Hi, we need a sub-micro digital servo of our own, 9 g class, for our foam RC aircraft and for spares. Call it 100,000 a year. One servo works both the rudder and the steerable nose wheel, through two pushrods. People land on rough, dusty grass, so if the wheel jams and the servo stalls at full torque, no tooth may strip. When gears do wear out, the owner should be able to change them with a small screwdriver.

What it has to fit is settled. The airframe opening is 23.5 x 12.5 mm, relieved at one short end for the lead, with two 2 mm screws 28 mm apart. We have 19 mm below the mounting face and 22 mm above it, horn and screw included. Keep it under 15 g complete. Our other horns must fit too: 28-tooth spline, 4.8 mm over the tips, M2 screw. The pushrods are 0.9 mm wire and hook on 13 to 23 mm from the shaft, in 2 mm steps, along two lines 142 degrees apart. The receiver gives 4.8 to 6 V and the usual 1 to 2 ms pulses, through a standard three-way 2.54 mm servo plug. At 6 V I want 0.137 N m at stall, 2 N held at the 23 mm hole for as long as the pilot likes, 60 degrees in 0.13 s, and no more than 5.4 W at the peak. Travel is 45 degrees each way from neutral.

We mould plastics and cut small gears, so plan on our own shop. Our moulds open straight, with no side cores, and our finest gear hob is module 0.3. Assembly is by hand. It has to cost under 6 dollars built and tested, so spend only where the servo needs it.

## Design

## What the numbers ask for

The stall torque of 0.137 N m is 6 N at the 23 mm hole (137 / 23). Holding 2 N there takes 0.046 N m, a third of stall. A small brushed motor, 10 mm across and 12 mm long, gives 1.1 mN m at stall and 19,500 rpm at 6 V. At an estimated 56% efficiency it needs 0.137 / (0.0011 x 0.56), about 222:1.

The opening leaves room for a case 23.2 x 12.2 mm, 0.15 mm clear all round. With 1 mm walls, a wheel can be barely 10 mm across. That and the module 0.3 hob decide the layout.

## Fitting 225:1 into a 12 mm case

Four stages of 8:31 give 3.875^4 = 225:1. Every stage has centres of 0.3 x 39 / 2 = 5.85 mm, so the stages fold back and forth between two axes beside the motor. Motor, gear pin and output stand in a row at x = -6.05, -0.2 and 5.65.

| Choice | Taken | Alternative | Why it loses |
|---|---|---|---|
| Stages | four of 8:31 | three of 8:49 | wheels of 49 x 0.3 = 14.7 mm are wider than the opening |
| Axes | two, stacked | a new axis in the row for each stage | 4 x 5.85 = 23.4 mm from motor to output, longer than the case |
| Teeth | metal | acetal | about 210 MPa at the root at stall; acetal yields near 65 |
| Output bearing | bronze bush | ball bearing | costs more, and the load is only about 31 N |
| Case | moulded | milled aluminium | machine time on 100,000 cases will not fit 6 dollars |

The motor stands upright with its pinion on top. Its can ends 2.6 mm above the underside, so the case goes only 16.4 mm below the mounting face.

## Teeth that survive a jammed wheel

The last mesh carries 137 / 4.65 = 29.5 N over a 3 mm face. With that load at the tip, an output tooth 0.71 mm high and 0.45 mm thick at its root sees 29.5 x 0.71 / (3 x 0.45² / 6), about 210 MPa. At 0.865 efficiency a stage (0.865^4 = 0.56), the wheel before it takes 137 / (3.875 x 0.865) = 41 mN m. That is 41 / 4.65 = 8.8 N on a 1 mm face, about 200 MPa. Both need metal.

The three fast wheels are one part, in 7075 aluminium. In brass they would add about 1 g together. Eight broached grooves grip the flanks of the pinion's turned-down teeth, so the press does not close the pinion's bore. Pinions A and B are brass. Pinion C drives the output and is phosphor bronze.

Flank pressure is the weak point. I estimate 950 MPa in the last mesh at stall, above the metals' yield of about 450 MPa, so these flanks will yield. That stays open: pinion C and the output gear need harder metal or a wider face before release.

## Carrying the shafts

Gears A and C run on a hardened 1 mm pin held in blind seats in deck and lid. Taken as a point load on its 8.3 mm span, the last mesh bends it to about 565 MPa (31.4 x 5.75 x 2.55 / 8.3 / 0.098), hence hardened steel.

Gear B runs on the position sensor's 1.29 mm stem, which goes on into the output gear. That saves a second pin and steadies the output from below. Above, a 4.795 mm journal runs in a 4.83 mm bush, 1.6 mm long. With the rod square to its arm, the worst pushrod load is at the 13 mm hole, 137 / 13 = 10.5 N. Moments about the gear's underside then give (31 x 1.5 + 10.5 x 13.7) / 6.1 = 31 N there, about 4 MPa.

A push on the horn passes through the output gear, pinion B and its wheel to a rest on the deck, not into the sensor. A pull is taken by the gear's collar under the bush.

## A spline finer than our hob

Twenty-eight teeth on 4.8 mm is about module 0.17. We cannot hob that, so the spline is a sleeve cut from drawn rod, bonded on a 3 mm hexagon on the output gear. It stands 0.1 mm proud of the hexagon, so the horn's screw clamps it.

## Knowing and limiting the angle

A 220 degree potentiometer snaps in under the deck. Its split tip presses on a flat in the output gear: no play, yet the gear slides off by hand. A spring pin in the output wheel meets the lid 90 degrees each side of neutral, inside the sensor's track. At stall it presses with 137 / 3.25 = 42 N over 1.8 x 1.1 mm, about 21 MPa.

## Three mouldings that open straight

The case splits at 5.8 and 16.4 mm above the underside. All rooms, seats, ribs and hook slots run along the shaft, so each part needs only a two-plate mould and draft. Four 20 mm screws pass from open corner notches in the cover, through the middle case, 4.3 mm into the lid. A rim centres the lid, and stepped lips on three sides of the lower seam help to keep dust out.

| Pieces | Material | Process |
|---|---|---|
| Top, middle, bottom case | PC-ABS | injection moulded |
| Horn | PA6-GF30 | injection moulded |
| Output gear | brass C260 | cold-headed, turned, broached, hobbed |
| Wheel (3) | aluminium 7075-T6 | blanked, broached, hobbed |
| Pinions A and B, motor pinion | brass C360 | turned, hobbed |
| Pinion C | phosphor bronze | turned, hobbed |
| Spline sleeve | brass C360 | parted off drawn rod, broached |
| Output bush | phosphor bronze | turned, knurled |
| Control board | FR4 | etched, placed, reflowed |
| Label | PET | die-cut |

Motor, potentiometer, gear pin, stop pin, screws and plug are bought.

## Board and wires

The 12 x 9.6 mm board lies in the cover beside the motor. It is to carry a controller, a 3.3 V regulator and a 1.8 A bridge. The motor draws 0.45 A at stall. On reversing it would draw about 0.9 A, 6 x 0.9 = 5.4 W, and leave no margin for the board, so the firmware must hold it to 0.8 A. Two wires go to the motor and three to the sensor, with a loop that lets the board fold out. The cover's notch squeezes the three-core lead by a fifth.

## Building it and changing gears

1. Push the motor, pinion fitted, and the sensor into the middle case from below; press in the gear pin.
2. Stack gears A, B and C, slide the output gear down the stem, and grease.
3. Lower the lid with its bush.
4. Solder the wires, lay in the board, close the cover and drive the screws.
5. Test, then fit label and horn.

To change gears, the owner takes off the horn, the four screws and the lid, and lifts the gears out.

## Check against the brief

| Target | Verdict |
|---|---|
| Opening 23.5 x 12.5 | met: 23.2 x 12.2 |
| Two 2 mm screws, 28 mm apart | met: 2.2 mm holes at 28 |
| 19 mm below, 22 mm above | met: 16.4 and 19.6 |
| Under 15 g | not shown yet: 12 g by estimate, or 13 by adding up the pieces, with the lead and the board's parts on top; to be weighed |
| Spline and M2 screw | sizes met: 28 teeth, 4.8 mm, M2; fit of the other horns to be tried |
| Pushrods | met: 1.0 mm holes, 13 to 23 mm, arms 142 degrees apart |
| Supply, pulses, plug | plug met; supply and pulses missed so far: the board's parts are planned, but their layout on 12 x 9.6 mm and the firmware, with its position loop and two limits, have still to be worked out |
| 0.137 N m at stall | to be tested: 0.139 by calculation, a margin of 1% on an estimated efficiency; if it falls short, the motor must be stronger |
| 2 N held at 23 mm | force met at full torque: 6 N; no margin after the planned cut-back, see below; motor heating to be tested |
| 60 degrees in 0.13 s | to be tested: 0.116 s at no-load speed, 0.13 s estimated with drag and run-up; a miss calls for a faster motor |
| 5.4 W peak | missed until the firmware is written: it must hold the motor to 0.8 A on reversing, 6 x 0.8 = 4.8 W, and the board adds 6 x 0.005 = 0.03 W, 4.83 in all. Without the limit the motor alone would take 5.4. It makes reversals a little slower; to be tested |
| 45 degrees each way | room met: stops at 90; the firmware has still to set the 45 |
| No stripped tooth at stall | roots met by calculation for a steady stall: 210 MPa against a yield of about 450; flank pressure open, as above; the shock of a sudden jam to be worked out from the rotor's inertia; that and flank wear to be tested |
| Dust | to be tested; the shaft has no seal, and must get one if grit passes the bush |
| Gear change by screwdriver | met but for the motor's pinion, which is pressed on its shaft. For that we would sell, from release on, a spare middle case with motor, pinion, gear pin, sensor, board and lead fitted, which the same four screws release; it costs the owner more than a gear, and the buyer has yet to agree. Repeated driving into the plastic to be tested |
| Straight moulds, module 0.3 | met: all rooms open along the shaft, all gears are module 0.3 |
| 100,000 a year, hand assembly | not shown yet: 8 hobbed gears a servo make 800,000 a year; hobbing capacity to be worked out, assembly time to be tested |
| Under 6 dollars | not costed; moulded case, plain bush and shared wheel serve it; to be priced before release |

I accept the lash; the rest stays open:

- **Coarse teeth:** the meshes bear about 0.13 mm of extra centre distance, and play, seat position and run-out can use 0.12 with the seats at nominal size. A sensor seat at its upper limit, 0.04 wider, adds 0.02, and 0.14 is too much. The seats' limits must be tightened until the worst case stays under 0.13, and that tested.
- **Lash:** about 1.9 degrees at the horn, by estimate.
- **Sensor stem:** highly stressed at stall, about 470 MPa by estimate from the last mesh alone, so it must be hardened steel. The loads of pushrod and gear B have still to be added, and the steel's strength set to suit.
- **Stall protection:** a full stall turns 6 x 0.45 = 2.7 W into heat in the motor. On a long one the firmware must cut the motor back, and not off, since the rudder hangs on the same servo. The planned third of stall torque, 137 / 3 = 46 mN m, is just what 2 N needs, so it must be set higher. Full torque must return as soon as the horn moves or the pulse changes.

The model still lacks the board's layout and the firmware.

design.py (build123d, millimetres) builds the pieces and their assembly, and ends with product, the parts list, where each made piece names the folder of its shop programs. Its other words: bodies: what moves as one, the first standing still; joins: how the copies of a body hold; joints: a tree, each at 0 in the pose drawn; stops: copies that meet at the end of a range; couples: gears, screws, belts and cables; cables: drawn only; order: each copy with the way it comes from, and how far; show: about six seconds of the product at work; part_of: the larger machine; yearly: how many are made in a year; spec: the ratings, loads, sizes and flows of such a product; drives: what moves each axis; tools: tool points with their payload; tolerances: datums, sizes and fits that matter, by piece. Part 1 of 2:

FILE: design.py
"""Sub-micro digital servo, 9 g class: brushed motor, four metal spur stages, potentiometer feedback, V horn."""

import math

from build123d import *


# Case
CASE_L, CASE_W, CORNER_R = 23.2, 12.2, 1.0
WALL, LOWER_WALL, DRAFT = 1.0, 1.15, 0.6
LOWER_SEAM, UPPER_SEAM, LID_TOP = 5.8, 16.4, 23.4
COVER_DRAFT = 1.0
EDGE_R, BEVEL = 0.2, 1.0
ROOM_R = 0.3  # inside corners of lid and cover
TAB_SPAN, TAB_T, TAB_R = 32.4, 2.2, 0.8
MOUNT_PITCH, MOUNT_D, MOUNT_SLOT = 28, 2.2, 1.5  # the mounting pattern of 9 g servos
TURRET_D, SMALL_TURRET_D, TURRET_TOP, TURRET_R = 11.7, 5.7, 27.4, 0.4
CAP_D, CAP_H = 2.7, 0.45
LABEL_X, LABEL_L, LABEL_W, LABEL_T, LABEL_R = -6.7, 6.2, 10.6, 0.1, 0.6
NOTCH, NOTCH_H = 2.8, 0.7  # open corner seats of the screw heads
FIT = 0.05  # play a side between mouldings
CRUSH, CRUSH_D = 0.05, 0.6  # half-round ribs that grip motor and sensor: their bite and size
CEILING = 22.1
DECK_TOP, DECK_UNDER, FLOOR = 15.7, 14.6, 1.2
RIM_H, RIM_T, RIM_GAP = 0.6, 0.6, 6.4  # the rim that centres the lid, without play; it is open beside wheel A
LIP_H, LIP_T, LIP_SIDE, LIP_END = 0.5, 0.55, 16, 5.2  # stepped joint of the bottom cover
RIB_T, RIB_Y, RIB_X = 1.2, 4.05, (2.4, 7.0)  # ribs that guide the sensor and trap the board
FINGER_W, FINGER_T = 0.95, 0.7  # the ribs' ends, over the board

# Case screws
SCREW_X, SCREW_Y, BOSS_R, LID_BOSS_R = 10.1, 4.55, 1.6, 1.4
SCREW_D, SCREW_L, SCREW_PITCH, SCREW_THREAD = 1.2, 20, 0.4, 6
SCREW_HEAD_D, SCREW_HEAD_H = 2.2, 0.6
SCREW_CLEAR, SCREW_PILOT, PILOT_DEPTH = 1.3, 0.95, 4.9
SCREWS = [(i * SCREW_X, j * SCREW_Y) for i in (-1, 1) for j in (-1, 1)]

# Gear train: four stages of 8:31, 225:1 in all
MODULE = 0.3
PINION_TEETH, WHEEL_TEETH, SHIFT = 8, 31, 0.45
BACKLASH, WHEEL_BACKLASH = 0.01, 0.03  # by how much teeth are thinned: more on the three fast wheels, whose lash hardly reaches the horn
STAGE = WHEEL_TEETH / PINION_TEETH
CENTRES = MODULE * (PINION_TEETH + WHEEL_TEETH) / 2
PINION_D, WHEEL_D = 3.22, 9.7  # the wheels' tips are long: contact stays unbroken until the centres open by 0.13
OUTPUT_X = 5.65
PIN_X = OUTPUT_X - CENTRES
MOTOR_X = PIN_X - CENTRES
END_PLAY, RUNNING_PLAY, LEAD_IN = 0.2, 0.03, 0.1
SEAT_POSITION, SEAT_BAND, PIN_SEAT_BAND, RUN_OUT = 0.1, [-0.04, 0.04], [-0.07, 0.03], 0.02  # moulded seats and the gears' bores
GEAR_PIN_D, GEAR_PIN_L, GEAR_PIN_Z, PIN_TIGHT = 1.0, 14, 12.7, 0.01
PIN_PAD_Z = 24.0
STEM_D = 1.29  # the sensor's stem, which carries gear B and the output gear's lower end
# One wheel serves gears A, B and C. Its eight grooves grip the flanks of the pinion's stubs, 0.03 tight, and clear
# their tips and roots: that carries the torque, and puts no pressure on the pinion's bore
WHEEL_FACE, WHEEL_GAP, WHEEL_BORE, GROOVE_W, GROOVE_D = 1.0, 0.35, 2.1, 0.52, 2.6
STUB_D, NOSE_D, NOSE_L = 2.5, 1.8, 0.2  # a pinion's turned-down teeth and its thrust nose
WHEEL_A_Z, WHEEL_B_Z, WHEEL_C_Z, OUTPUT_Z = [DECK_TOP + NOSE_L + k * (WHEEL_FACE + WHEEL_GAP) for k in range(4)]
# Compound gears: axis, the wheel's underside, the pinion's nose, the nose's plain length, top and bore.
# Wheel B's teeth pass close under wheel C, so pinion C's nose is plain and its stubs begin inside the wheel
GEARS = {
    "A": dict(x=PIN_X, z=WHEEL_A_Z, nose=NOSE_L, plain=0, top=WHEEL_C_Z - NOSE_L, bore=GEAR_PIN_D + RUNNING_PLAY),
    "B": dict(x=OUTPUT_X, z=WHEEL_B_Z, nose=0, plain=0, top=OUTPUT_Z, bore=STEM_D + RUNNING_PLAY),
    "C": dict(x=PIN_X, z=WHEEL_C_Z, nose=NOSE_L, plain=NOSE_L, top=PIN_PAD_Z - END_PLAY, bore=GEAR_PIN_D + RUNNING_PLAY),
}
REST_D, REST_W = 6.0, 5.0  # wheel B runs on this rest, which takes a push on the horn past the sensor
WHEEL_ROOM_D, PINION_ROOM_D = 10.15, 3.7
MOTOR_PINION_L, MOTOR_PINION_BORE = 2.0, 1.0

# Output gear: wheel, journal, sensor socket, stop pin's hole and the horn screw's thread are in one piece; heights from its underside
OUTPUT_FACE, OUTPUT_L = 3.0, 12.75
BUSH_D, BUSH_BORE, BUSH_L, BUSH_Z, BUSH_TIGHT = 5.5, 4.83, 1.6, 25.25, 0.06  # knurled outside; its bore closes by 0.004 in the lid
COLLAR_D, COLLAR_TOP = 5.2, BUSH_Z - END_PLAY - OUTPUT_Z  # thrust collar, which takes a pull on the horn
JOURNAL_PLAY = 0.035
JOURNAL_D, JOURNAL_TOP, NECK_D = BUSH_BORE - JOURNAL_PLAY, TURRET_TOP + EDGE_R - OUTPUT_Z, 4.2
SHAFT_HOLE_D = 5.0
SPLINE_TEETH, SPLINE_D, SPLINE_ROOT_D, SPLINE_L = 28, 4.8, 4.3, 3.2
# No hob is as fine as the spline, so its teeth are a sleeve of drawn rod, bonded on a hexagon and clamped by the horn's screw
HEX_AF, HEX_PLAY, RELIEF_D, RELIEF_W = 3.0, 0.04, 2.9, 0.7
SLEEVE_Z, SLEEVE_EDGE = OUTPUT_L + LEAD_IN - SPLINE_L, 0.3
THREAD_D, THREAD_PITCH, THREAD_L, TAP_DRILL, TAP_DRILL_L = 2, 0.4, 4.2, 1.6, 5.6
SOCKET_D, SOCKET_L, SOCKET_FLAT = 1.3, 2.0, 0.45  # the stem slides in: round for SOCKET_L, then a D that runs out into the tapped hole
STOP_D, STOP_L, STOP_R, STOP_HOLE = 1.25, 5, 3.25, 1.2  # ISO 8750 spring pin, in line with the socket's flat
STOP_PAD_Z = OUTPUT_Z + OUTPUT_FACE + END_PLAY + FIT  # underside of the lid's stop sector
STOP_ROOM_D = 9.5
STOP_CORE_W, STOP_CORE_R, STOP_CORE_FROM, STOP_CORE_ARC = 1.2, 4.3, 122, 20  # two slots core that sector out
TRAVEL, POSE = 90, 3

# Horn, for pushrods of wire up to 1 mm
HORN_TOP, HORN_H, HUB_D, ARM_T = 34.4, 5.0, 7.2, 1.6
ARM_L, ARM_TIP_W, ARM_TIP_R, ARM_SPREAD = 24.7, 3.4, 1.4, 142
HOLE_D, HOLE_FIRST, HOLE_PITCH, HOLES = 1.0, 13, 2, 6
HORN_FLOOR = HORN_TOP - OUTPUT_Z - SLEEVE_Z - SPLINE_L
HORN_BORE, HORN_SCREW_L, HORN_HEAD_D, HORN_HEAD_H = 2.2, 5, 4.0, 1.6  # ISO 7045 M2
HORN_TAPER = 0.015  # the socket is this much free at its mouth and tight at its floor, so the screw draws it home without play
REACH = HOLE_FIRST + (HOLES - 1) * HOLE_PITCH

# Motor, in the usual sizes of its class
MOTOR_D, MOTOR_FLATS, MOTOR_L = 10, 8, 12
MOTOR_BOSS_D, MOTOR_BOSS_H, MOTOR_SHAFT_D, MOTOR_SHAFT_L, KNURL_D = 3.6, 0.7, 1.0, 3.1, 1.08
MOTOR_TAG_Y, MOTOR_TAG_L = 3.3, 1.0
MOTOR_SEAT_L, MOTOR_TIGHT, MOTOR_LEAD = 3.0, 0.02, 0.08
PINS_MEET = DECK_UNDER - MOTOR_SEAT_L  # where the screws' holes are narrowest

# Potentiometer, in the usual sizes of its class
POT_W, POT_H, POT_BUSH_D, POT_BUSH_H = 8.0, 3.2, 3.4, 1.0
POT_SHAFT_D, POT_SHOULDER = 1.8, 1.1
STEM_TOP = OUTPUT_Z + 6.3  # hardened steel: pinion B's coarse teeth leave no room for a brass stem strong enough
SLIT_W, SLIT_L, STEM_SPRING = 0.2, 2.4, 0.03  # the split tip presses its flat into the socket with 9 N: no play, and it slides with 3 N
HOOK_Y, HOOK_W, HOOK_T, HOOK_BARB, HOOK_PLAY = 3.3, 1.8, 0.6, 0.35, 0.1
POT_TAG_X, POT_TAG_L = -3.3, 1.4
PILOTS, PILOT_PLAY = ((MOTOR_X, MOTOR_BOSS_D), (OUTPUT_X, POT_BUSH_D)), 0.01  # motor and sensor centre in the deck

# Control board
BOARD_X, BOARD_Z, BOARD_L, BOARD_W, BOARD_T = 4.3, 4.05, 12, 9.6, 0.8
BOARD_GAP = 0.15
WIRE_X, WIRE_HOLE, WIRE_PITCH, WIRE_D = -0.4, 0.6, 1.6, 0.5  # one row of holes for the motor's and the sensor's wires
WIRE_YS = [-MOTOR_TAG_Y, -WIRE_PITCH, 0, WIRE_PITCH, MOTOR_TAG_Y]
LEAD_PAD_X, LEAD_PAD_PITCH = 8.7, 1.2

# Lead and JR plug, three sockets at 2.54
CORE_D, CORE_PITCH = 1.0, 1.05
LEAD_GRIP = 0.8  # the notch's depth: the screws squeeze the lead by a fifth
LEAD_Z = LOWER_SEAM - LEAD_GRIP / 2
PLUG_L, PLUG_W, PLUG_T, PLUG_PITCH, PLUG_GRIP, PLUG_BEVEL = 14, 7.9, 2.6, 2.54, 4.8, 0.7
PLUG_HOLE, PLUG_FUNNEL = 0.9, 0.35
PLUG_CAVITY, CONTACT_W, CONTACT_L, CONTACT_X = 1.7, 1.5, 11.6, 1.5
PLUG_AT, PLUG_HEADING = (42.3, 26.1, PLUG_W / 2), 111

UP = (Align.CENTER, Align.CENTER, Align.MIN)
DOWN = (Align.CENTER, Align.CENTER, Align.MAX)


def level(z):
    return Plane.XY.offset(z)


def polar(radius, degrees):
    return radius * math.cos(math.radians(degrees)), radius * math.sin(math.radians(degrees))


def tooth_outline(teeth, shift, tip_d, backlash=BACKLASH):
    """Involute teeth of 20 degrees, with one tooth on +x."""
    angle = math.radians(20)
    base = MODULE * teeth / 2 * math.cos(angle)
    tip, root = tip_d / 2, MODULE * (teeth / 2 - 1.25 + shift)

    def half(radius):
        roll = math.acos(min(base / radius, 1))
        thick = (math.pi / 2 + 2 * shift * math.tan(angle) - backlash / MODULE) / teeth
        return math.degrees(thick + math.tan(angle) - angle - math.tan(roll) + roll)

    edges, pitch = [], 360 / teeth
    for middle in (k * pitch for k in range(teeth)):
        for side in (-1, 1):
            edges.append(Edge.make_three_point_arc(*(polar(r, middle + side * half(r)) for r in (base, (base + tip) / 2, tip))))
            edges.append(Edge.make_line(*(polar(r, middle + side * half(base)) for r in (root, base))))
        edges.append(Edge.make_three_point_arc(*(polar(tip, middle + side * half(tip)) for side in (-1, 0, 1))))
        edges.append(Edge.make_three_point_arc(*(polar(root, middle + a) for a in (half(base), pitch / 2, pitch - half(base)))))
    outline = Face(Wire(edges))
    return outline if outline.normal_at().Z > 0 else -outline


def wheel_hole():
    """A round hole with a groove for each of the pinion's stubs."""
    with BuildSketch(mode=Mode.PRIVATE) as hole:
        Circle(WHEEL_BORE / 2)
        with PolarLocations(0, PINION_TEETH):
            Rectangle(GROOVE_D / 2, GROOVE_W, align=(Align.MIN, Align.CENTER))
    return hole.sketch


def spline_points(more=0.0):
    """The corners of the serration: flat tips and roots, each a fifth of the pitch wide."""
    corners = ((SPLINE_D, -0.1), (SPLINE_D, 0.1), (SPLINE_ROOT_D, 0.4), (SPLINE_ROOT_D, 0.6))
    return [polar(d / 2 + more, (k + part) * 360 / SPLINE_TEETH) for k in range(SPLINE_TEETH) for d, part in corners]


def inside_plan(wall=LOWER_WALL, boss=BOSS_R):
    """The room between the walls and the four screw bosses."""
    with BuildSketch(mode=Mode.PRIVATE) as plan:
        Rectangle(CASE_L - 2 * wall, CASE_W - 2 * wall)
        with GridLocations(2 * (SCREW_X + boss), 2 * (SCREW_Y + boss), 2, 2):
            RectangleRounded(4 * boss, 4 * boss, boss, mode=Mode.SUBTRACT)
    return plan.sketch


def motor_plan(more=0.0):
    with BuildSketch(mode=Mode.PRIVATE) as plan:
        Circle(MOTOR_D / 2 + more)
        Rectangle(MOTOR_FLATS + 2 * more, 2 * MOTOR_D, mode=Mode.INTERSECT)
    return plan.sketch


def pocket_plan():
    """The motor's pocket; the two screws beside it run in open channels."""
    with BuildSketch(mode=Mode.PRIVATE) as plan:
        with Locations((MOTOR_X, 0)):
            add(motor_plan(MOTOR_LEAD))
        for x, y in SCREWS[:2]:
            with Locations(Location((x, y, 0), math.degrees(math.atan2(-y, MOTOR_X - x))) * Pos(WALL, 0, 0)):
                SlotCenterToCenter(2 * WALL, SCREW_CLEAR + EDGE_R)
    return plan.sketch


def lip_plan(more=0.0):
    """Three strips along the inside of the walls: both sides and the motor's end."""
    with BuildSketch(mode=Mode.PRIVATE) as plan:
        with GridLocations(0, CASE_W - 2 * LOWER_WALL + LIP_T, 1, 2):
            Rectangle(LIP_SIDE + 2 * more, LIP_T + 2 * more)
        with Locations((LOWER_WALL - CASE_L / 2 - LIP_T / 2, 0)):
            Rectangle(LIP_T + 2 * more, LIP_END + 2 * more)
    return plan.sketch


def rib_plan(places):
    """Pairs of ribs that stand in from the side walls."""
    with BuildSketch(mode=Mode.PRIVATE) as plan:
        with Locations(*[(x, j * (RIB_Y + RIB_T / 2)) for x in places for j in (-1, 1)]):
            Rectangle(RIB_T, RIB_T)
    return plan.sketch


def drafted(plan, start, end, end_radius=0):
    """A prism on the plan from height start to end, narrowing by the mould's draft."""
    with BuildPart(mode=Mode.PRIVATE) as prism:
        with BuildSketch(level(start)):
            add(plan)
        extrude(amount=end - start)
        draft(prism.faces().sort_by(Axis.Z)[1:-1], Plane((0, 0, start), z_dir=(0, 0, end - start)), DRAFT)
        if end_radius:
            fillet(prism.edges().group_by(Axis.Z)[-1 if end > start else 0], end_radius)
    return prism.part


def sensor_plan():
    """The room behind a partition that follows the motor."""
    with BuildSketch(mode=Mode.PRIVATE) as plan:
        add(inside_plan())
        with Locations((MOTOR_X, 0)):
            add(motor_plan(LOWER_WALL), mode=Mode.SUBTRACT)
    return plan.sketch


def turrets():
    """The large turret over the output gear, blended into the small one over the last pinion."""
    with BuildPart(mode=Mode.PRIVATE) as part:
        with BuildSketch(level(CEILING)) as plan:
            with Locations((OUTPUT_X, 0)):
                Circle(TURRET_D / 2)
            with Locations((PIN_X, 0)):
                Circle(SMALL_TURRET_D / 2)
                Rectangle(OUTPUT_X - PIN_X, SMALL_TURRET_D, align=(Align.MIN, Align.CENTER))
            fillet([v for v in plan.vertices() if v.X > PIN_X + 0.1 and abs(v.Y) > 1], TURRET_R)
        extrude(amount=TURRET_TOP - CEILING)
        draft(part.faces().sort_by(Axis.Z)[1:-1], level(LID_TOP), DRAFT)
        fillet(part.edges().group_by(Axis.Z)[-1], TURRET_R)
    return part.part


def cross_recess(span, depth, z):
    """The two tapered slots of a cross recess in a head whose top lies at z."""
    with BuildPart(mode=Mode.PRIVATE) as recess:
        for plane in (Plane.XZ, Plane.YZ):
            with BuildSketch(plane):
                Polygon((-span / 2, z), (-span / 6, z - depth), (span / 6, z - depth), (span / 2, z), align=None)
            extrude(amount=span / 9, both=True)
        with Locations((0, 0, z)):
            Cone(span / 9, span / 3.5, depth, align=DOWN)
    return recess.part


def tabs():
    """One plate for both mounting tabs, flush with the lid's sides."""
    with BuildPart(mode=Mode.PRIVATE) as plate:
        with BuildSketch(level(UPPER_SEAM)):
            RectangleRounded(TAB_SPAN, CASE_W, TAB_R)
        extrude(amount=TAB_T, taper=DRAFT)
        fillet(plate.edges().group_by(Axis.Z)[-1], EDGE_R)
    return plate.part


def make_top_case():
    with BuildPart() as lid:
        with BuildSketch(level(UPPER_SEAM)):
            RectangleRounded(CASE_L, CASE_W, CORNER_R)
        extrude(amount=LID_TOP - UPPER_SEAM, taper=DRAFT)
        with Locations(Location((-CASE_L / 2, 0, LID_TOP), (0, 45, 0))):
            Box(BEVEL * 1.5, 2 * CASE_W, BEVEL * 1.5, mode=Mode.SUBTRACT)
        fillet(lid.edges().filter_by_position(Axis.Z, LID_TOP - 2 * BEVEL, LID_TOP + EDGE_R), EDGE_R)
        # Mounting tabs
        add(tabs())
        with GridLocations(MOUNT_PITCH, 0, 2, 1), Locations((0, 0, UPPER_SEAM + TAB_T)):
            CounterSinkHole(MOUNT_D / 2, MOUNT_D / 2 + EDGE_R, TAB_T, 90)
        with BuildSketch(level(UPPER_SEAM + TAB_T)):
            with GridLocations(TAB_SPAN, 0, 2, 1):
                Rectangle(TAB_SPAN - MOUNT_PITCH, MOUNT_SLOT)
        extrude(amount=-TAB_T, taper=DRAFT, mode=Mode.SUBTRACT)
        # Turrets, the cap over the gear pin, and the label's recess
        add(turrets())
        with Locations((PIN_X, 0, TURRET_TOP)):
            Cylinder(CAP_D / 2, CAP_H, align=UP)
        fillet(lid.edges().group_by(Axis.Z)[-1], EDGE_R)
        with BuildSketch(Plane((LABEL_X, 0, LID_TOP))):
            RectangleRounded(LABEL_L + EDGE_R, LABEL_W + EDGE_R, LABEL_R + EDGE_R / 2)
        extrude(amount=-LABEL_T, mode=Mode.SUBTRACT)
        # Gear room
        add(drafted(inside_plan(WALL, LID_BOSS_R), UPPER_SEAM, CEILING, ROOM_R), mode=Mode.SUBTRACT)
        with Locations(Location((WALL - CASE_L / 2, 0, CEILING), (0, 45, 0))):
            Box(BEVEL * 0.7, CASE_W - 2 * WALL, BEVEL * 0.7)
        with BuildSketch(mode=Mode.PRIVATE) as wheel_room:
            with Locations((OUTPUT_X, 0)):
                Circle(WHEEL_ROOM_D / 2)
        add(drafted(wheel_room.sketch, UPPER_SEAM, STOP_PAD_Z, EDGE_R), mode=Mode.SUBTRACT)
        # The stop pin swings in one half of the turret, under the bush's boss, and lands in a half-round seat at each end.
        # The other half backs both seats, solid but for two cored slots
        with BuildSketch(Plane((OUTPUT_X, 0, STOP_PAD_Z))):
            Circle(STOP_ROOM_D / 2)
            with Locations((-LEAD_IN, 0)):
                Rectangle(STOP_ROOM_D, STOP_ROOM_D, align=(Align.MIN, Align.CENTER), mode=Mode.INTERSECT)
        extrude(amount=TURRET_TOP - WALL - STOP_PAD_Z, taper=DRAFT, mode=Mode.SUBTRACT)
        with BuildSketch(Plane((OUTPUT_X, 0, TURRET_TOP - WALL))):
            Circle(BUSH_D / 2 + WALL)
        extrude(amount=BUSH_Z + WALL - TURRET_TOP, taper=DRAFT)
        with BuildSketch(Plane((OUTPUT_X, 0, STOP_PAD_Z))):
            for j in (-1, 1):
                with BuildLine(mode=Mode.PRIVATE) as middle:
                    CenterArc((0, 0), STOP_CORE_R, j * STOP_CORE_FROM, j * STOP_CORE_ARC)
                SlotArc(middle.edge(), STOP_CORE_W)
        extrude(amount=TURRET_TOP - WALL - STOP_PAD_Z, taper=DRAFT, mode=Mode.SUBTRACT)
        with Locations((OUTPUT_X, 0, BUSH_Z)):
            Cylinder(BUSH_D / 2 + FIT, BUSH_Z - STOP_PAD_Z, align=DOWN, mode=Mode.SUBTRACT)
            with GridLocations(0, 2 * STOP_R, 1, 2):
                Cylinder(STOP_D / 2, BUSH_Z - STOP_PAD_Z, align=DOWN, mode=Mode.SUBTRACT)
        with BuildSketch(Plane((PIN_X, 0, CEILING))):
            Circle(PINION_ROOM_D / 2)
        extrude(amount=PIN_PAD_Z - CEILING, taper=DRAFT, mode=Mode.SUBTRACT)
        # Seats of bush and gear pin, and the screws' pilot holes
        with Locations(Location((OUTPUT_X, 0, BUSH_Z), (180, 0, 0))):
            CounterSinkHole((BUSH_D - BUSH_TIGHT) / 2, BUSH_D / 2 + FIT, BUSH_L, 60)
            Hole(SHAFT_HOLE_D / 2, TURRET_TOP - BUSH_Z)
        with Locations(Location((PIN_X, 0, PIN_PAD_Z), (180, 0, 0))):
            CounterSinkHole(GEAR_PIN_D / 2, GEAR_PIN_D / 2 + EDGE_R, GEAR_PIN_Z + GEAR_PIN_L + END_PLAY - PIN_PAD_Z, 60)
        with Locations(*[Location((x, y, UPPER_SEAM), (180, 0, 0)) for x, y in SCREWS]):
            CounterSinkHole(SCREW_PILOT / 2, SCREW_CLEAR / 2, PILOT_DEPTH, 60)
    return lid.part


def make_middle_case():
    with BuildPart() as case:
        with BuildSketch(level(LOWER_SEAM)):
            RectangleRounded(CASE_L, CASE_W, CORNER_R)
        extrude(amount=UPPER_SEAM - LOWER_SEAM, taper=DRAFT)
        # The rim enters the top case, and the deck lies sunk within it
        add(drafted(inside_plan(WALL, LID_BOSS_R), UPPER_SEAM, UPPER_SEAM + RIM_H))
        chamfer(case.edges().group_by(Axis.Z)[-1], EDGE_R)
        with Locations((PIN_X, 0, UPPER_SEAM)):
            Box(RIM_GAP, CASE_W, RIM_H, align=UP, mode=Mode.SUBTRACT)
        with BuildSketch(level(DECK_TOP)):
            add(inside_plan(WALL + RIM_T, LID_BOSS_R + RIM_T))
            with Locations((PIN_X, 0)):
                Circle(WHEEL_ROOM_D / 2)
        extrude(amount=UPPER_SEAM + RIM_H - DECK_TOP, mode=Mode.SUBTRACT)
        # Rest for wheel B, clear of wheel A and the sensor's hooks
        with BuildSketch(Plane((OUTPUT_X, 0, DECK_TOP))):
            Circle(REST_D / 2)
            Rectangle(REST_D, REST_W, mode=Mode.INTERSECT)
            with Locations((-CENTRES, 0)):
                Circle(WHEEL_ROOM_D / 2, mode=Mode.SUBTRACT)
        extrude(amount=WHEEL_B_Z - DECK_TOP)
        # The lips enter the bottom cover
        with BuildSketch(level(LOWER_SEAM)):
            add(lip_plan())
            add(pocket_plan(), mode=Mode.SUBTRACT)
        extrude(amount=-LIP_H)
        # Motor pocket: a drafted lead, and a straight seat that grips the can, with ribs for when it comes out wide
        add(drafted(pocket_plan(), LOWER_SEAM, DECK_UNDER - MOTOR_SEAT_L), mode=Mode.SUBTRACT)
        with BuildSketch(Plane((MOTOR_X, 0, DECK_UNDER))):
            add(motor_plan(-MOTOR_TIGHT))
            with GridLocations(MOTOR_FLATS + CRUSH_D - 2 * CRUSH, MOTOR_FLATS / 2, 2, 2):
                Circle(CRUSH_D / 2, mode=Mode.SUBTRACT)
            with GridLocations(0, MOTOR_D + CRUSH_D - 2 * CRUSH, 1, 2):
                Circle(CRUSH_D / 2, mode=Mode.SUBTRACT)
        extrude(amount=-MOTOR_SEAT_L, mode=Mode.SUBTRACT)
        # Room for the sensor, with its guide ribs, two ribs that grip it against turning, and the gear pin's boss
        add(drafted(sensor_plan(), LOWER_SEAM, DECK_UNDER), mode=Mode.SUBTRACT)
        with BuildSketch(level(DECK_UNDER)):
            add(rib_plan(RIB_X))
        extrude(amount=LOWER_SEAM - DECK_UNDER, taper=DRAFT)
        with Locations((RIB_X[0], 0, DECK_UNDER)), GridLocations(0, POT_W + CRUSH_D - 2 * CRUSH, 1, 2):
            Cylinder(CRUSH_D / 2, POT_H - EDGE_R, align=DOWN)
        with Locations(*[(x, j * (CASE_W / 2 - LOWER_WALL - FIT - FINGER_T / 2), LOWER_SEAM) for x in RIB_X for j in (-1, 1)]):
            Box(FINGER_W, FINGER_T, LOWER_SEAM - BOARD_Z - BOARD_T - BOARD_GAP, align=DOWN)
        with Locations((PIN_X, 0, DECK_UNDER)):
            Cylinder(GEAR_PIN_D / 2 + WALL, DECK_UNDER - GEAR_PIN_Z + WALL, align=DOWN)
        # Holes for the gear pin, the motor's boss, the sensor's bush and hooks, and the screws
        with Locations((PIN_X, 0, DECK_TOP)):
            Hole((GEAR_PIN_D - PIN_TIGHT) / 2, DECK_TOP - GEAR_PIN_Z)
        for x, d in PILOTS:
            with Locations(Location((x, 0, DECK_UNDER), (180, 0, 0))):
                CounterSinkHole(d / 2 + PILOT_PLAY, d / 2 + EDGE_R, WHEEL_B_Z - DECK_UNDER, 60)
        # The hooks' slots reach in to the rest's sides, so that the heads can tilt as they pass
        with BuildSketch(Plane((OUTPUT_X, 0, DECK_UNDER))):
            Rectangle(HOOK_W + 2 * FIT, 2 * HOOK_Y + HOOK_T + 2 * FIT)
            Rectangle(HOOK_W + 2 * FIT, REST_W, mode=Mode.SUBTRACT)
        extrude(amount=DECK_TOP - DECK_UNDER, mode=Mode.SUBTRACT)
        flare = math.tan(math.radians(DRAFT))
        with Locations(*[(x, y, PINS_MEET) for x, y in SCREWS]):
            Cone(SCREW_CLEAR / 2, SCREW_CLEAR / 2 + flare * (UPPER_SEAM - PINS_MEET), UPPER_SEAM - PINS_MEET, align=UP, mode=Mode.SUBTRACT)
        with Locations(*[(x, y, PINS_MEET) for x, y in SCREWS[2:]]):
            Cone(SCREW_CLEAR / 2 + flare * (PINS_MEET - LOWER_SEAM), SCREW_CLEAR / 2, PINS_MEET - LOWER_SEAM, align=DOWN, mode=Mode.SUBTRACT)
    return case.part


def make_bottom_cover():
    with BuildPart() as cover:
        with BuildSketch(level(LOWER_SEAM)):
            RectangleRounded(CASE_L, CASE_W, CORNER_R)
        extrude(amount=-LOWER_SEAM, taper=COVER_DRAFT)
        fillet(cover.edges().group_by(Axis.Z)[0], EDGE_R)
        with BuildSketch():
            with GridLocations(CASE_L, CASE_W, 2, 2):
                RectangleRounded(2 * NOTCH, 2 * NOTCH, SCREW_HEAD_D / 2 + EDGE_R)
        extrude(amount=NOTCH_H, mode=Mode.SUBTRACT)
        # Tray, rebates for the lips and the notch that grips the lead
        add(drafted(inside_plan(), LOWER_SEAM, FLOOR, ROOM_R), mode=Mode.SUBTRACT)
        add(drafted(pocket_plan(), LOWER_SEAM, DECK_UNDER - MOTOR_L - WALL / 2), mode=Mode.SUBTRACT)
        with BuildSketch(level(LOWER_SEAM)):
            add(lip_plan(FIT))
        extrude(amount=-LIP_H - END_PLAY, mode=Mode.SUBTRACT)
        with Locations((CASE_L / 2, 0, LOWER_SEAM)):
            Box(3 * WALL, 3 * CORE_PITCH + 2 * FIT, LEAD_GRIP, align=DOWN, mode=Mode.SUBTRACT)
        # Ledges and end stops for the board, and a post under the motor
        with BuildSketch(level(FLOOR)):
            add(rib_plan(RIB_X))
        extrude(amount=BOARD_Z - FLOOR, taper=DRAFT)
        with BuildSketch(level(FLOOR)):
            add(rib_plan([BOARD_X - BOARD_L / 2 - BOARD_GAP - RIB_T / 2]))
        extrude(amount=BOARD_Z + BOARD_T - FLOOR, taper=DRAFT)
        with BuildSketch(Plane((MOTOR_X, 0, FLOOR))):
            Rectangle(MOTOR_BOSS_D, RIB_T)
            Rectangle(RIB_T, MOTOR_BOSS_D)
        extrude(amount=DECK_UNDER - MOTOR_L - MOTOR_BOSS_H - END_PLAY - FLOOR, taper=DRAFT)
        with Locations(*[(x, y, LOWER_SEAM) for x, y in SCREWS]):
            Hole(SCREW_CLEAR / 2, LOWER_SEAM)
    return cover.part


def make_label():
    with BuildPart() as label:
        with BuildSketch():
            RectangleRounded(LABEL_L, LABEL_W, LABEL_R)
        extrude(amount=LABEL_T)
    return label.part


def horn_plan():
    with BuildSketch(mode=Mode.PRIVATE) as arm:
        Polygon((0, -HUB_D / 2), (ARM_L, -ARM_TIP_W / 2), (ARM_L, ARM_TIP_W / 2), (0, HUB_D / 2), align=None)
        fillet(arm.vertices().group_by(Axis.X)[-1], ARM_TIP_R)
    with BuildSketch(mode=Mode.PRIVATE) as plan:
        Circle(HUB_D / 2)
        for side in (-1, 1):
            add(arm.sketch, rotation=side * ARM_SPREAD / 2)
    return plan.sketch


def make_horn():
    """The top face lies at z = 0, and the arms spread about +x."""
    with BuildPart() as horn:
        with BuildSketch():
            add(horn_plan())
        extrude(amount=-ARM_T)
        with BuildSketch(level(-ARM_T)):
            Circle(HUB_D / 2 - FIT)
        extrude(amount=ARM_T - HORN_H, taper=DRAFT)
        fillet(horn.edges().group_by(Axis.Z)[0], EDGE_R)
        with Locations(*[polar(HOLE_FIRST + k * HOLE_PITCH, side * ARM_SPREAD / 2) for side in (-1, 1) for k in range(HOLES)]):
            Hole(HOLE_D / 2)
        # Socket for the 28-tooth spline
        for z, more in ((-HORN_H, HORN_TAPER), (-HORN_FLOOR, -HORN_TAPER)):
            with BuildSketch(level(z)):
                Polygon(*spline_points(more), align=None)
        loft(ruled=True, mode=Mode.SUBTRACT)
        with Locations((0, 0, -HORN_H)):
            Cone(SPLINE_D / 2 + LEAD_IN, SPLINE_ROOT_D / 2 - LEAD_IN, 0.45, align=UP, mode=Mode.SUBTRACT)
        Hole(HORN_BORE / 2)
    return horn.part


def drilled(d, depth):
    """Half section of a blind hole from z = 0 down, with the drill's point."""
    return [(0, 0), (0, -depth - 0.3 * d), (d / 2, -depth), (d / 2, 0)]


def hub_profile():
    """Radius and height along the output gear's hub, up to the sleeve's shoulder: thrust collar, journal, lead-in, neck."""
    collar, journal, neck = COLLAR_D / 2, JOURNAL_D / 2, NECK_D / 2
    return [(collar, OUTPUT_FACE), (collar, COLLAR_TOP), (journal, COLLAR_TOP), (journal, JOURNAL_TOP), (neck, JOURNAL_TOP + journal - neck), (neck, SLEEVE_Z)]


def socket_plan():
    with BuildSketch(mode=Mode.PRIVATE) as plan:
        Circle(SOCKET_D / 2)
        with Locations((SOCKET_FLAT, 0)):
            Rectangle(SOCKET_D, SOCKET_D, align=(Align.MIN, Align.CENTER), mode=Mode.SUBTRACT)
    return plan.sketch


def make_output_gear():
    with BuildPart() as gear:
        # Hexagon for the spline sleeve, with its lead-in
        with BuildSketch(level(SLEEVE_Z + RELIEF_W)):
            RegularPolygon(HEX_AF / 2, 6, major_radius=False)
        extrude(amount=OUTPUT_L - SLEEVE_Z - RELIEF_W)
        with BuildSketch(Plane.XZ):
            Polygon((HEX_AF / 2 - LEAD_IN, OUTPUT_L), (HEX_AF, OUTPUT_L - HEX_AF / 2 - LEAD_IN), (HEX_AF, OUTPUT_L), align=None)
        revolve(axis=Axis.Z, mode=Mode.SUBTRACT)
        # Hub and wheel
        with BuildSketch(Plane.XZ):
            Polygon((0, OUTPUT_FACE), *hub_profile(), (RELIEF_D / 2, SLEEVE_Z), (RELIEF_D / 2, SLEEVE_Z + RELIEF_W), (0, SLEEVE_Z + RELIEF_W), align=None)
        revolve(axis=Axis.Z)
        with BuildSketch():
            add(tooth_outline(WHEEL_TEETH, -SHIFT, WHEEL_D))
        extrude(amount=OUTPUT_FACE)
        # Tapped hole for the horn's screw, socket for the sensor's stem, and the stop pin's hole
        with BuildSketch(Plane.XZ):
            Polygon(*[(r, OUTPUT_L + z) for r, z in drilled(TAP_DRILL, TAP_DRILL_L)], align=None)
            Polygon(*[(r, -z) for r, z in drilled(SOCKET_D, SOCKET_L)[::-1]], align=None)
        revolve(axis=Axis.Z, mode=Mode.SUBTRACT)
        with BuildSketch():
            add(socket_plan())
        extrude(amount=OUTPUT_L, mode=Mode.SUBTRACT)
        with Locations((0, 0, OUTPUT_L)):
            CounterSinkHole(THREAD_D / 2, THREAD_D / 2 + LEAD_IN, THREAD_L, 90)
        with Locations(Location((0, 0, 0), (180, 0, 0))):
            CounterSinkHole(SOCKET_D / 2, SOCKET_D / 2 + LEAD_IN, SOCKET_L, 90)
        with Locations((STOP_R, 0, OUTPUT_FACE)):
            Hole(STOP_HOLE / 2, OUTPUT_FACE)
    return gear.part


def make_spline_sleeve():
    """Both ends are alike."""
    outside, inside = SPLINE_D / 2 + LEAD_IN, SPLINE_D / 2 - SLEEVE_EDGE
    with BuildPart() as sleeve:
        with BuildSketch():
            Polygon(*spline_points(), align=None)
            RegularPolygon((HEX_AF + HEX_PLAY) / 2, 6, major_radius=False, mode=Mode.SUBTRACT)
        extrude(amount=SPLINE_L)
        with BuildSketch(Plane.XZ):
            Polygon((inside, 0), (outside, 0), (outside, outside - inside), align=None)
            Polygon((inside, SPLINE_L), (outside, SPLINE_L - outside + inside), (outside, SPLINE_L), align=None)
        revolve(axis=Axis.Z, mode=Mode.SUBTRACT)
    return sleeve.part


def make_wheel():
    with BuildPart() as wheel:
        with BuildSketch():
            add(tooth_outline(WHEEL_TEETH, -SHIFT, WHEEL_D, WHEEL_BACKLASH))
            add(wheel_hole(), mode=Mode.SUBTRACT)
        extrude(amount=WHEEL_FACE)
    return wheel.part


def pinion_profile(name):
    """Radius and height along a pinion's blank: thrust nose, lead-in, stubs for the wheel, teeth."""
    g = GEARS[name]
    stub, tip, shoulder = STUB_D / 2, PINION_D / 2, g["nose"] + WHEEL_FACE
    nose = [(NOSE_D / 2, z) for z in sorted({0, g["plain"]})]
    return [*nose, (stub, g["plain"] + stub - NOSE_D / 2), (stub, shoulder), (tip, shoulder), (tip, g["top"] - g["z"] + g["nose"])]


def pinion(name):
    """The teeth run through the turned-down end; their stubs are the spline on which the wheel is pressed."""
    *steps, (tip, shoulder), (_, length) = pinion_profile(name)
    with BuildPart() as part:
        with BuildSketch():
            add(tooth_outline(PINION_TEETH, SHIFT, PINION_D))
        extrude(amount=length)
        with BuildSketch(Plane.XZ):
            Polygon((tip + 1, 0), (tip + 1, shoulder), *steps[::-1], align=None)
        revolve(axis=Axis.Z, mode=Mode.SUBTRACT)
        with Locations((0, 0, length)):
            Hole(GEARS[name]["bore"] / 2)
    return part.part


def make_pinion_a():
    return pinion("A")


def make_pinion_b():
    return pinion("B")


def make_pinion_c():
    return pinion("C")


def make_motor_pinion():
    with BuildPart() as part:
        with BuildSketch():
            add(tooth_outline(PINION_TEETH, SHIFT, PINION_D))
        extrude(amount=MOTOR_PINION_L)
        Hole(MOTOR_PINION_BORE / 2)
    return part.part


def make_output_bush():
    with BuildPart() as bush:
        Cylinder(BUSH_D / 2, BUSH_L, align=UP)
        chamfer(bush.edges().group_by(Axis.Z)[-1], LEAD_IN)
        Hole(BUSH_BORE / 2)
    return bush.part


def board_plan():
    """Two corners are cut away for the screw bosses."""
    with BuildSketch(mode=Mode.PRIVATE) as plan:
        Rectangle(BOARD_L, BOARD_W)
        with Locations((SCREW_X + BOSS_R - BOARD_X, 0)), GridLocations(0, 2 * (SCREW_Y + BOSS_R), 1, 2):
            RectangleRounded(4 * BOSS_R + 2 * BOARD_GAP, 4 * BOSS_R + 2 * BOARD_GAP, BOSS_R + BOARD_GAP, mode=Mode.SUBTRACT)
    return plan.sketch


def make_control_board():
    with BuildPart() as board:
        with BuildSketch():
            add(board_plan())
            with Locations(*[(WIRE_X - BOARD_X, y) for y in WIRE_YS]):
                Circle(WIRE_HOLE / 2, mode=Mode.SUBTRACT)
        extrude(amount=BOARD_T)
    return board.part


def make_motor():
    """The can's front lies at z = 0."""
    with BuildPart() as motor:
        with BuildSketch():
            add(motor_plan())
        extrude(amount=-MOTOR_L)
        chamfer(motor.edges().group_by(Axis.Z)[-1], 0.3)
        Cylinder(MOTOR_BOSS_D / 2, MOTOR_BOSS_H, align=UP)
        with Locations((0, 0, -MOTOR_L)):
            Cylinder(MOTOR_BOSS_D / 2, MOTOR_BOSS_H, align=DOWN)
            with GridLocations(0, 2 * MOTOR_TAG_Y, 1, 2):
                Box(0.2, 1.2, MOTOR_TAG_L, align=DOWN)
        with Locations((0, 0, MOTOR_BOSS_H)):
            Hole(MOTOR_SHAFT_D / 2 + 0.02, MOTOR_L + MOTOR_BOSS_H)
    return motor.part


def make_motor_shaft():
    with BuildPart() as shaft:
        with Locations((0, 0, -MOTOR_L)):
            Cylinder(MOTOR_SHAFT_D / 2, MOTOR_L + MOTOR_SHAFT_L, align=UP)
        with Locations((0, 0, MOTOR_SHAFT_L)):
            Cylinder(KNURL_D / 2, MOTOR_PINION_L, align=DOWN)
        chamfer(shaft.edges().group_by(Axis.Z)[-1], LEAD_IN)
    return shaft.part


def make_potentiometer():
    """The face that seats under the deck lies at z = 0; two hooks snap through the deck."""
    deck = DECK_TOP - DECK_UNDER + HOOK_PLAY
    with BuildPart() as pot:
        with BuildSketch():
            Circle(POT_W / 2)
            Rectangle(POT_W / 2, POT_W, align=(Align.MAX, Align.CENTER))
        extrude(amount=-POT_H)
        chamfer(pot.edges().group_by(Axis.Z)[-1], EDGE_R)
        Cylinder(POT_BUSH_D / 2, POT_BUSH_H, align=UP)
        with GridLocations(0, 2 * HOOK_Y + 1, 1, 2):
            Box(HOOK_W + 0.6, 2.6, POT_H - 0.6, align=DOWN, mode=Mode.SUBTRACT)
        back, front = HOOK_Y - HOOK_T / 2, HOOK_Y + HOOK_T / 2
        with BuildSketch(Plane.YZ):
            Polygon((back, -POT_H), (front, -POT_H), (front, deck), (front + HOOK_BARB + FIT, deck), (front - 0.2, deck + 0.9), (back, deck + 0.9), align=None)
            mirror(about=Plane.YZ)
        extrude(amount=HOOK_W / 2, both=True)
        with Locations((POT_TAG_X, 0, -POT_H)), GridLocations(0, WIRE_PITCH, 1, 3):
            Box(0.2, 0.8, POT_TAG_L, align=DOWN)
        with Locations((0, 0, POT_BUSH_H)):
            Hole(POT_SHAFT_D / 2 + PILOT_PLAY, POT_BUSH_H + POT_H - 0.6)
    return pot.part


def make_potentiometer_shaft():
    """The stem is round in the socket's mouth, where it is bent most. Its tip is split, and the flat leg stands splayed, so that only its end bears."""
    top, run_out = STEM_TOP - DECK_UNDER, OUTPUT_Z + SOCKET_L - LEAD_IN - DECK_UNDER
    flat, sprung = SOCKET_FLAT - FIT, SOCKET_FLAT + STEM_SPRING
    with BuildPart() as shaft:
        with Locations((0, 0, POT_SHOULDER)):
            Cylinder(POT_SHAFT_D / 2, POT_SHOULDER + POT_H - 0.6, align=DOWN)
            Cylinder(STEM_D / 2, top - POT_SHOULDER, align=UP)
        chamfer(shaft.edges().group_by(Axis.Z)[-1], EDGE_R)
        with BuildSketch(Plane.XZ):
            Polygon((STEM_D, run_out - STEM_D + flat), (STEM_D, top), (sprung - LEAD_IN, top), (sprung, top - EDGE_R), (flat, top - SLIT_L), (flat, run_out), align=None)
            with Locations((0, top)):
                SlotOverall(2 * SLIT_L, SLIT_W, rotation=90)
        extrude(amount=STEM_D, both=True, mode=Mode.SUBTRACT)
    return shaft.part


def dowel(d, length):
    with BuildPart() as pin:
        Cylinder(d / 2, length, align=UP)
        chamfer(pin.edges().filter_by(GeomType.CIRCLE), d / 10)
    return pin.part


def make_gear_pin():
    return dowel(GEAR_PIN_D, GEAR_PIN_L)


def make_stop_pin():
    return dowel(STOP_D, STOP_L)


def pan_screw(d, length, head_d, head_h):
    with BuildPart() as screw:
        with BuildSketch(Plane.XZ):
            with BuildLine():
                Polyline((0, head_h), (0, -length), (0.38 * d, -length), (d / 2, 0.12 * d - length), (d / 2, 0), (head_d / 2, 0), (head_d / 2, 0.4 * head_h))
                EllipticalCenterArc((0, 0.4 * head_h), head_d / 2, 0.6 * head_h, start_angle=0, arc_size=90)
            make_face()
        revolve(axis=Axis.Z)
        add(cross_recess(0.65 * head_d, 0.75 * head_h, head_h), mode=Mode.SUBTRACT)
    return screw.part


def make_case_screw():
    return pan_screw(SCREW_D, SCREW_L, SCREW_HEAD_D, SCREW_HEAD_H)


def make_horn_screw():
    return pan_screw(THREAD_D, HORN_SCREW_L, HORN_HEAD_D, HORN_HEAD_H)


def make_plug_housing():
    """The lead enters at x = 0; the two bevels key the plug in the receiver."""
    with BuildPart() as plug:
        Box(PLUG_L, PLUG_W, PLUG_T, align=(Align.MIN, Align.CENTER, Align.CENTER))
        with Locations(*[Location((PLUG_GRIP, j * PLUG_W / 2, -PLUG_T / 2), (45, 0, 0)) for j in (-1, 1)]):
            Box(PLUG_L, PLUG_BEVEL * math.sqrt(2), PLUG_BEVEL * math.sqrt(2), align=(Align.MIN, Align.CENTER, Align.CENTER), mode=Mode.SUBTRACT)
        with GridLocations(0, PLUG_PITCH, 1, 3):
            Box(2 * (CONTACT_X + CONTACT_L), PLUG_CAVITY, PLUG_CAVITY, mode=Mode.SUBTRACT)
            Box(2 * PLUG_L, PLUG_HOLE, PLUG_HOLE, mode=Mode.SUBTRACT)
        # A funnel leads each of the receiver's pins in
        mouths = plug.faces().sort_by(Axis.X)[-1].inner_wires()
        chamfer([edge for mouth in mouths for edge in mouth.edges()], PLUG_FUNNEL)
        # A window and a retaining finger over each contact
        with BuildSketch(level(PLUG_T / 2)):
            with Locations((PLUG_L / 2, 0)), GridLocations(0, PLUG_PITCH, 1, 3):
                Rectangle(4.6, PLUG_CAVITY)
                with Locations((-1, 0)):
                    Rectangle(3.2, 1.1, mode=Mode.SUBTRACT)
        extrude(amount=-PLUG_T / 2, mode=Mode.SUBTRACT)
    return plug.part


def make_plug_contact():
    with BuildPart() as contact:
        with BuildSketch(Plane.YZ):
            Circle(PLUG_CAVITY / 2)
            Circle(CORE_PITCH / 2, mode=Mode.SUBTRACT)
        extrude(amount=CONTACT_L / 2)
        with BuildSketch(Plane.YZ.offset(CONTACT_L / 2)):
            Rectangle(CONTACT_W, CONTACT_W)
            Rectangle(0.7, 0.7, mode=Mode.SUBTRACT)
        extrude(amount=CONTACT_L / 2)
    return contact.part


def meshed(toward, wheel_angle=0):
    """The angle at which a pinion meshes with its wheel; it lies in the direction toward from that wheel."""
    return toward + 180 - 180 / PINION_TEETH + (toward - wheel_angle) * STAGE


GEAR_ANGLES = {"C": meshed(180, POSE)}
GEAR_ANGLES["B"] = meshed(0, GEAR_ANGLES["C"])
GEAR_ANGLES["A"] = meshed(180, GEAR_ANGLES["B"])
WHEEL_OF = {name: f"Wheel-{n}" for n, name in enumerate(GEARS, 1)}


def wheel_place(name):
    return Location((GEARS[name]["x"], 0, GEARS[name]["z"]), GEAR_ANGLES[name])


def pinion_place(name):
    return wheel_place(name) * Pos(0, 0, -GEARS[name]["nose"])


def output_place(z):
    return Location((OUTPUT_X, 0, z), POSE)

PLUG_PLACE = Location(PLUG_AT, PLUG_HEADING) * Rot(-90, 0, 0)

if __name__ == "__main__":
    screw, wheel, contact = make_case_screw(), make_wheel(), make_plug_contact()
    assembly = Compound(children=[
        Location() * make_middle_case(),  # Middle case-1
        Location() * make_top_case(),  # Top case-1
        Location() * make_bottom_cover(),  # Bottom cover-1
        Location((LABEL_X, 0, LID_TOP - LABEL_T)) * make_label(),  # Label-1
        *[Location((x, y, NOTCH_H), (180, 0, 0)) * screw for x, y in SCREWS],  # Case screw
        Location((MOTOR_X, 0, DECK_UNDER)) * make_motor(),  # Motor-1
        Location((MOTOR_X, 0, DECK_UNDER)) * make_motor_shaft(),  # Motor shaft-1
        Location((MOTOR_X, 0, DECK_UNDER + MOTOR_SHAFT_L - MOTOR_PINION_L), meshed(180, GEAR_ANGLES["A"])) * make_motor_pinion(),  # Motor pinion-1
        Location((PIN_X, 0, GEAR_PIN_Z)) * make_gear_pin(),  # Gear pin-1
        *[wheel_place(name) * wheel for name in GEARS],  # Wheel
        pinion_place("A") * make_pinion_a(),  # Pinion A-1
        pinion_place("B") * make_pinion_b(),  # Pinion B-1
        pinion_place("C") * make_pinion_c(),  # Pinion C-1
        output_place(OUTPUT_Z) * make_output_gear(),  # Output gear-1
        output_place(OUTPUT_Z + SLEEVE_Z) * make_spline_sleeve(),  # Spline sleeve-1
        output_place(OUTPUT_Z + COLLAR_TOP - FIT - STOP_L) * Pos(STOP_R, 0, 0) * make_stop_pin(),  # Stop pin-1
        Location((OUTPUT_X, 0, BUSH_Z)) * make_output_bush(),  # Output bush-1
        Location((OUTPUT_X, 0, DECK_UNDER)) * make_potentiometer(),  # Potentiometer-1
        output_place(DECK_UNDER) * make_potentiometer_shaft(),  # Potentiometer shaft-1
        Location((BOARD_X, 0, BOARD_Z)) * make_control_board(),  # Control board-1
        output_place(HORN_TOP) * make_horn(),  # Horn-1
        output_place(HORN_TOP) * make_horn_screw(),  # Horn screw-1
        PLUG_PLACE * make_plug_housing(),  # Plug housing-1
        *[PLUG_PLACE * Pos(CONTACT_X, k * PLUG_PITCH, 0) * contact for k in (-1, 0, 1)],  # Plug contact
    ])

# The lead's middle line outside the case: x, y, z, and its twist from flat (0) to on edge (90)
LEAD = [(16, 0, 7.8, 15), (19.6, 0, 9.1, 45), (24.4, 0, 11.4, 60), (29.4, 0, 12.6, 65), (36.6, 0, 13.1, 65), (42.7, 0.3, 13, 70),
        (46.8, 1.9, 11.9, 75), (46.8, 5, 10.2, 95), (42.9, 9.7, 7.3, 100), (37.2, 15.8, 4.2, 95), (32.7, 21.5, 2.2, 90), (29.2, 22.1, 2.6, 90),
        (29.7, 19.1, 4, 90), (36.1, 14.4, 3.9, 90), (43.1, 9.8, 3.4, 90), (46.5, 7.5, 3.1, 90), (49.3, 7.9, 2.3, 90), (49.4, 11.3, 1.7, 90),
        (46.2, 16.1, 2.2, 90)]


def lead_core(k):
    """One core from its pad to its contact: -1 brown, 0 red, 1 orange."""
    ahead = Vector(*polar(1, PLUG_HEADING))
    line = [Vector(CASE_L / 2, 0, LEAD_Z), *(Vector(p[:3]) for p in LEAD), Vector(PLUG_AT)]
    way = [["case", [x, k * pitch, LEAD_Z], [1, 0, 0]] for x, pitch in ((LEAD_PAD_X, LEAD_PAD_PITCH), (CASE_L / 2 + 0.3, CORE_PITCH))]
    for before, here, after, (*_, twist) in zip(line, line[1:], line[2:], LEAD):
        along = ((here - before).normalized() + (after - here).normalized()).normalized()
        flat = Vector(0, 0, 1).cross(along).normalized()
        across = flat * math.cos(math.radians(twist)) + along.cross(flat) * math.sin(math.radians(twist))
        way.append(["case", list(here + across * k * CORE_PITCH), list(along)])
    return way + [["case", list(Vector(PLUG_AT) + ahead * x + Vector(0, 0, k * PLUG_PITCH)), list(ahead)] for x in (-0.5, CONTACT_X + 2)]


def motor_wire(y):
    z = DECK_UNDER - MOTOR_L - MOTOR_TAG_L + WIRE_D / 2
    return [["case", [MOTOR_X + 0.1, y, z], [1, 0, 0]], ["case", [WIRE_X - (BOARD_Z - z), y, z], [1, 0, 0]], ["case", [WIRE_X, y, BOARD_Z], [0, 0, 1]]]


def sensor_wire(y):
    """A service loop under the sensor lets the board fold out of the case."""
    x, z, r = OUTPUT_X + POT_TAG_X, DECK_UNDER - POT_H - POT_TAG_L + WIRE_D / 2, 3 * WIRE_D
    down, out, back = [0, 0, -1], [1, 0, 0], [-1, 0, 0]
    way = [(x + 0.1, z, out), (OUTPUT_X, z, out), (OUTPUT_X + r, z - r, down), (OUTPUT_X, z - 2 * r, back), (WIRE_X + r, z - 2 * r, back),
           (WIRE_X, z - 3 * r, down), (WIRE_X, BOARD_Z + BOARD_T, down)]
    return [["case", [along, y, height], heading] for along, height, heading in way]


def hinge(name, body, x):
    return {"name": name, "type": "hinge", "on": "case", "moves": body, "at": [x, 0, DECK_TOP], "axis": [0, 0, 1]}


def pressed_together(name):
    return {"group": f"gear {name}", "steps": [{"put": [f"Pinion {name}-1"]}, {"put": [WHEEL_OF[name]], "from": [0, 0, -1], "travel": 4}]}


MOTOR = "brushed DC motor 1012, 6 V, 19500 rpm, 0.0011 N m and 0.45 A at stall, knurled 1 mm shaft"
POT = "servo potentiometer 5k linear, 220 deg, snap-in, hardened steel shaft with a split D tip"
PLUG = "JR servo plug, 3 crimp sockets at 2.54 mm, 3 A"
ABOVE, BELOW = [0, 0, 1], [0, 0, -1]
TOOL_X, TOOL_Y = polar(REACH, POSE - ARM_SPREAD / 2)

product = {
    "name": "Sub-micro digital RC servo, 9 g class, metal gears",
    "yearly": 100000,
    "part_of": "radio-controlled aircraft",
    "pieces": {
        "Top case": {"folder": "top_case", "material": "PC-ABS", "finish": "black plastic"},
        "Middle case": {"folder": "middle_case", "material": "PC-ABS", "finish": "black plastic"},
        "Bottom cover": {"folder": "bottom_cover", "material": "PC-ABS", "finish": "black plastic"},
        "Horn": {"folder": "horn", "material": "PA6-GF30", "finish": "black plastic"},
        "Label": {"folder": "label", "material": "PET", "finish": "black plastic"},
        "Output gear": {"folder": "output_gear", "material": "brass C260", "finish": "brass"},
        "Spline sleeve": {"folder": "spline_sleeve", "material": "brass C360", "finish": "brass"},
        "Wheel": {"folder": "wheel", "material": "aluminium 7075-T6", "finish": "aluminium"},
        "Pinion A": {"folder": "pinion_a", "material": "brass C360", "finish": "brass"},
        "Pinion B": {"folder": "pinion_b", "material": "brass C360", "finish": "brass"},
        "Pinion C": {"folder": "pinion_c", "material": "phosphor bronze", "finish": "bronze"},
        "Motor pinion": {"folder": "motor_pinion", "material": "brass C360", "finish": "brass"},
        "Output bush": {"folder": "output_bush", "material": "phosphor bronze", "finish": "bronze"},
        "Control board": {"folder": "control_board", "material": "FR4", "finish": "green plastic"},
        "Motor": {"bought": MOTOR, "material": "steel", "finish": "zinc steel", "grams": 2.9},
        "Motor shaft": {"bought": MOTOR, "material": "steel", "finish": "steel", "grams": 0.1},
        "Potentiometer": {"bought": POT, "material": "PA6", "finish": "green plastic", "grams": 0.3},
        "Potentiometer shaft": {"bought": POT, "material": "hardened steel", "finish": "steel", "grams": 0.17},
        "Gear pin": {"bought": "hardened dowel pin 1 m6 x 14, steel, ISO 8734", "material": "hardened steel", "finish": "steel", "grams": 0.09},
        "Stop pin": {"bought": "coiled spring pin ISO 8750 1.2 x 5, spring steel", "material": "spring steel", "finish": "steel", "grams": 0.03},
        "Case screw": {"bought": "thread-forming screw for plastics 1.2 x 20, cross-recessed pan head", "material": "steel", "finish": "nickel", "grams": 0.18,
                       "threads": [{"male": True, "d": SCREW_D, "pitch": -SCREW_PITCH, "from": [0, 0, SCREW_THREAD - SCREW_L], "to": [0, 0, -SCREW_L]}]},
        "Horn screw": {"bought": "ISO7045 M2x5 with nylon locking patch", "finish": "nickel"},
        "Plug housing": {"bought": PLUG, "material": "PA6", "finish": "black plastic", "grams": 0.2},
        "Plug contact": {"bought": PLUG, "material": "phosphor bronze", "finish": "gold", "grams": 0.05},
    },
    "bodies": {
        "case": ["Middle case-1"],
        "output": ["Output gear-1", "Spline sleeve-1", "Stop pin-1", "Potentiometer shaft-1", "Horn-1", "Horn screw-1"],
        **{f"gear {name}": [WHEEL_OF[name], f"Pinion {name}-1"] for name in GEARS},
        "rotor": ["Motor shaft-1", "Motor pinion-1"],
    },
    "joins": [
        *[[WHEEL_OF[name], f"Pinion {name}-1", "press"] for name in GEARS],
        ["Motor pinion-1", "Motor shaft-1", "press"],
        ["Motor-1", "Middle case-1", "press"],
        ["Gear pin-1", "Middle case-1", "press"],  # a light push fit; what keeps the pin is the two blind seats in deck and lid
        ["Potentiometer-1", "Middle case-1", "snap"],  # two crush ribs also grip its sides
        ["Potentiometer shaft-1", "Output gear-1", "press"],  # a push fit on the split tip; it comes off by hand for a change of gears
        ["Spline sleeve-1", "Output gear-1", "glue"],  # retaining compound fills the hexagon's play
        ["Stop pin-1", "Output gear-1", "press"],
        ["Output bush-1", "Top case-1", "press"],  # knurled, and trapped between the lid's lip and the gear's collar
        ["Label-1", "Top case-1", "glue"],
    ],
    # The range runs from stop to stop; a receiver commands about half of it
    "joints": [
        {**hinge("output", "output", OUTPUT_X), "range": [-TRAVEL - POSE, TRAVEL - POSE]},
        *[hinge(f"gear {name}", f"gear {name}", g["x"]) for name, g in GEARS.items()],
        hinge("rotor", "rotor", MOTOR_X),
    ],
    "stops": [{"joint": "output", "at": end - POSE, "between": ["Stop pin-1", "Top case-1"]} for end in (-TRAVEL, TRAVEL)],
    "couples": [
        {"follows": "gear C", "drive": "output", "ratio": -STAGE, "between": ["Pinion C-1", "Output gear-1"]},
        {"follows": "gear B", "drive": "gear C", "ratio": -STAGE, "between": ["Pinion B-1", WHEEL_OF["C"]]},
        {"follows": "gear A", "drive": "gear B", "ratio": -STAGE, "between": ["Pinion A-1", WHEEL_OF["B"]]},
        {"follows": "rotor", "drive": "gear A", "ratio": -STAGE, "between": ["Motor pinion-1", WHEEL_OF["A"]]},
    ],
    # 1.1 mN m x 225 x 56% gives 0.137 N m at stall, a third of it lasting; 19,500 rpm, less drag and run-up, gives 60 deg in 0.13 s
    "drives": [{"joint": "output", "by": ["Motor-1", "Motor shaft-1"], "rated": 0.046, "peak": 0.137, "speed": 460, "brake": False}],
    "tools": [{"on": "Horn-1", "at": [OUTPUT_X + TOOL_X, TOOL_Y, HORN_TOP], "payload_kg": 0.2}],
    # Rail +6V: 4.8 to 6 V from the receiver, 0.45 A at stall and at most 0.8 A on reversing, by the red and brown cores to J1; it feeds bridge U2 and regulator U3.
    # Rail +3V3: from U3, 5 mA; it feeds controller U1, the bridge's logic and the potentiometer.
    # Motor: bridge U2 (1.8 A), by two wires from pads M1. Potentiometer: U1's analogue input, by three wires from pads RV1.
    # Position pulse: by the orange core and R1 to U1, which drives the bridge. No brake, fan or stop button.
    # U1's firmware must close the loop, hold the motor to 0.8 A on reversing, cut it back to a third of its stall torque on a long stall,
    # and cut the bridge when the pulses end; it is left out
    "cables": [
        *[{"d": CORE_D, "finish": finish, "through": lead_core(k)} for k, finish in ((-1, "#5a2d20 plastic"), (0, "#e03018 plastic"), (1, "#f58a1e plastic"))],
        *[{"d": WIRE_D, "finish": f"{colour} plastic", "through": motor_wire(y)} for y, colour in zip(WIRE_YS[::4], ("black", "red"))],
        *[{"d": WIRE_D, "finish": f"{colour} plastic", "through": sensor_wire(y)} for y, colour in zip(WIRE_YS[1:4], ("red", "white", "black"))],
    ],
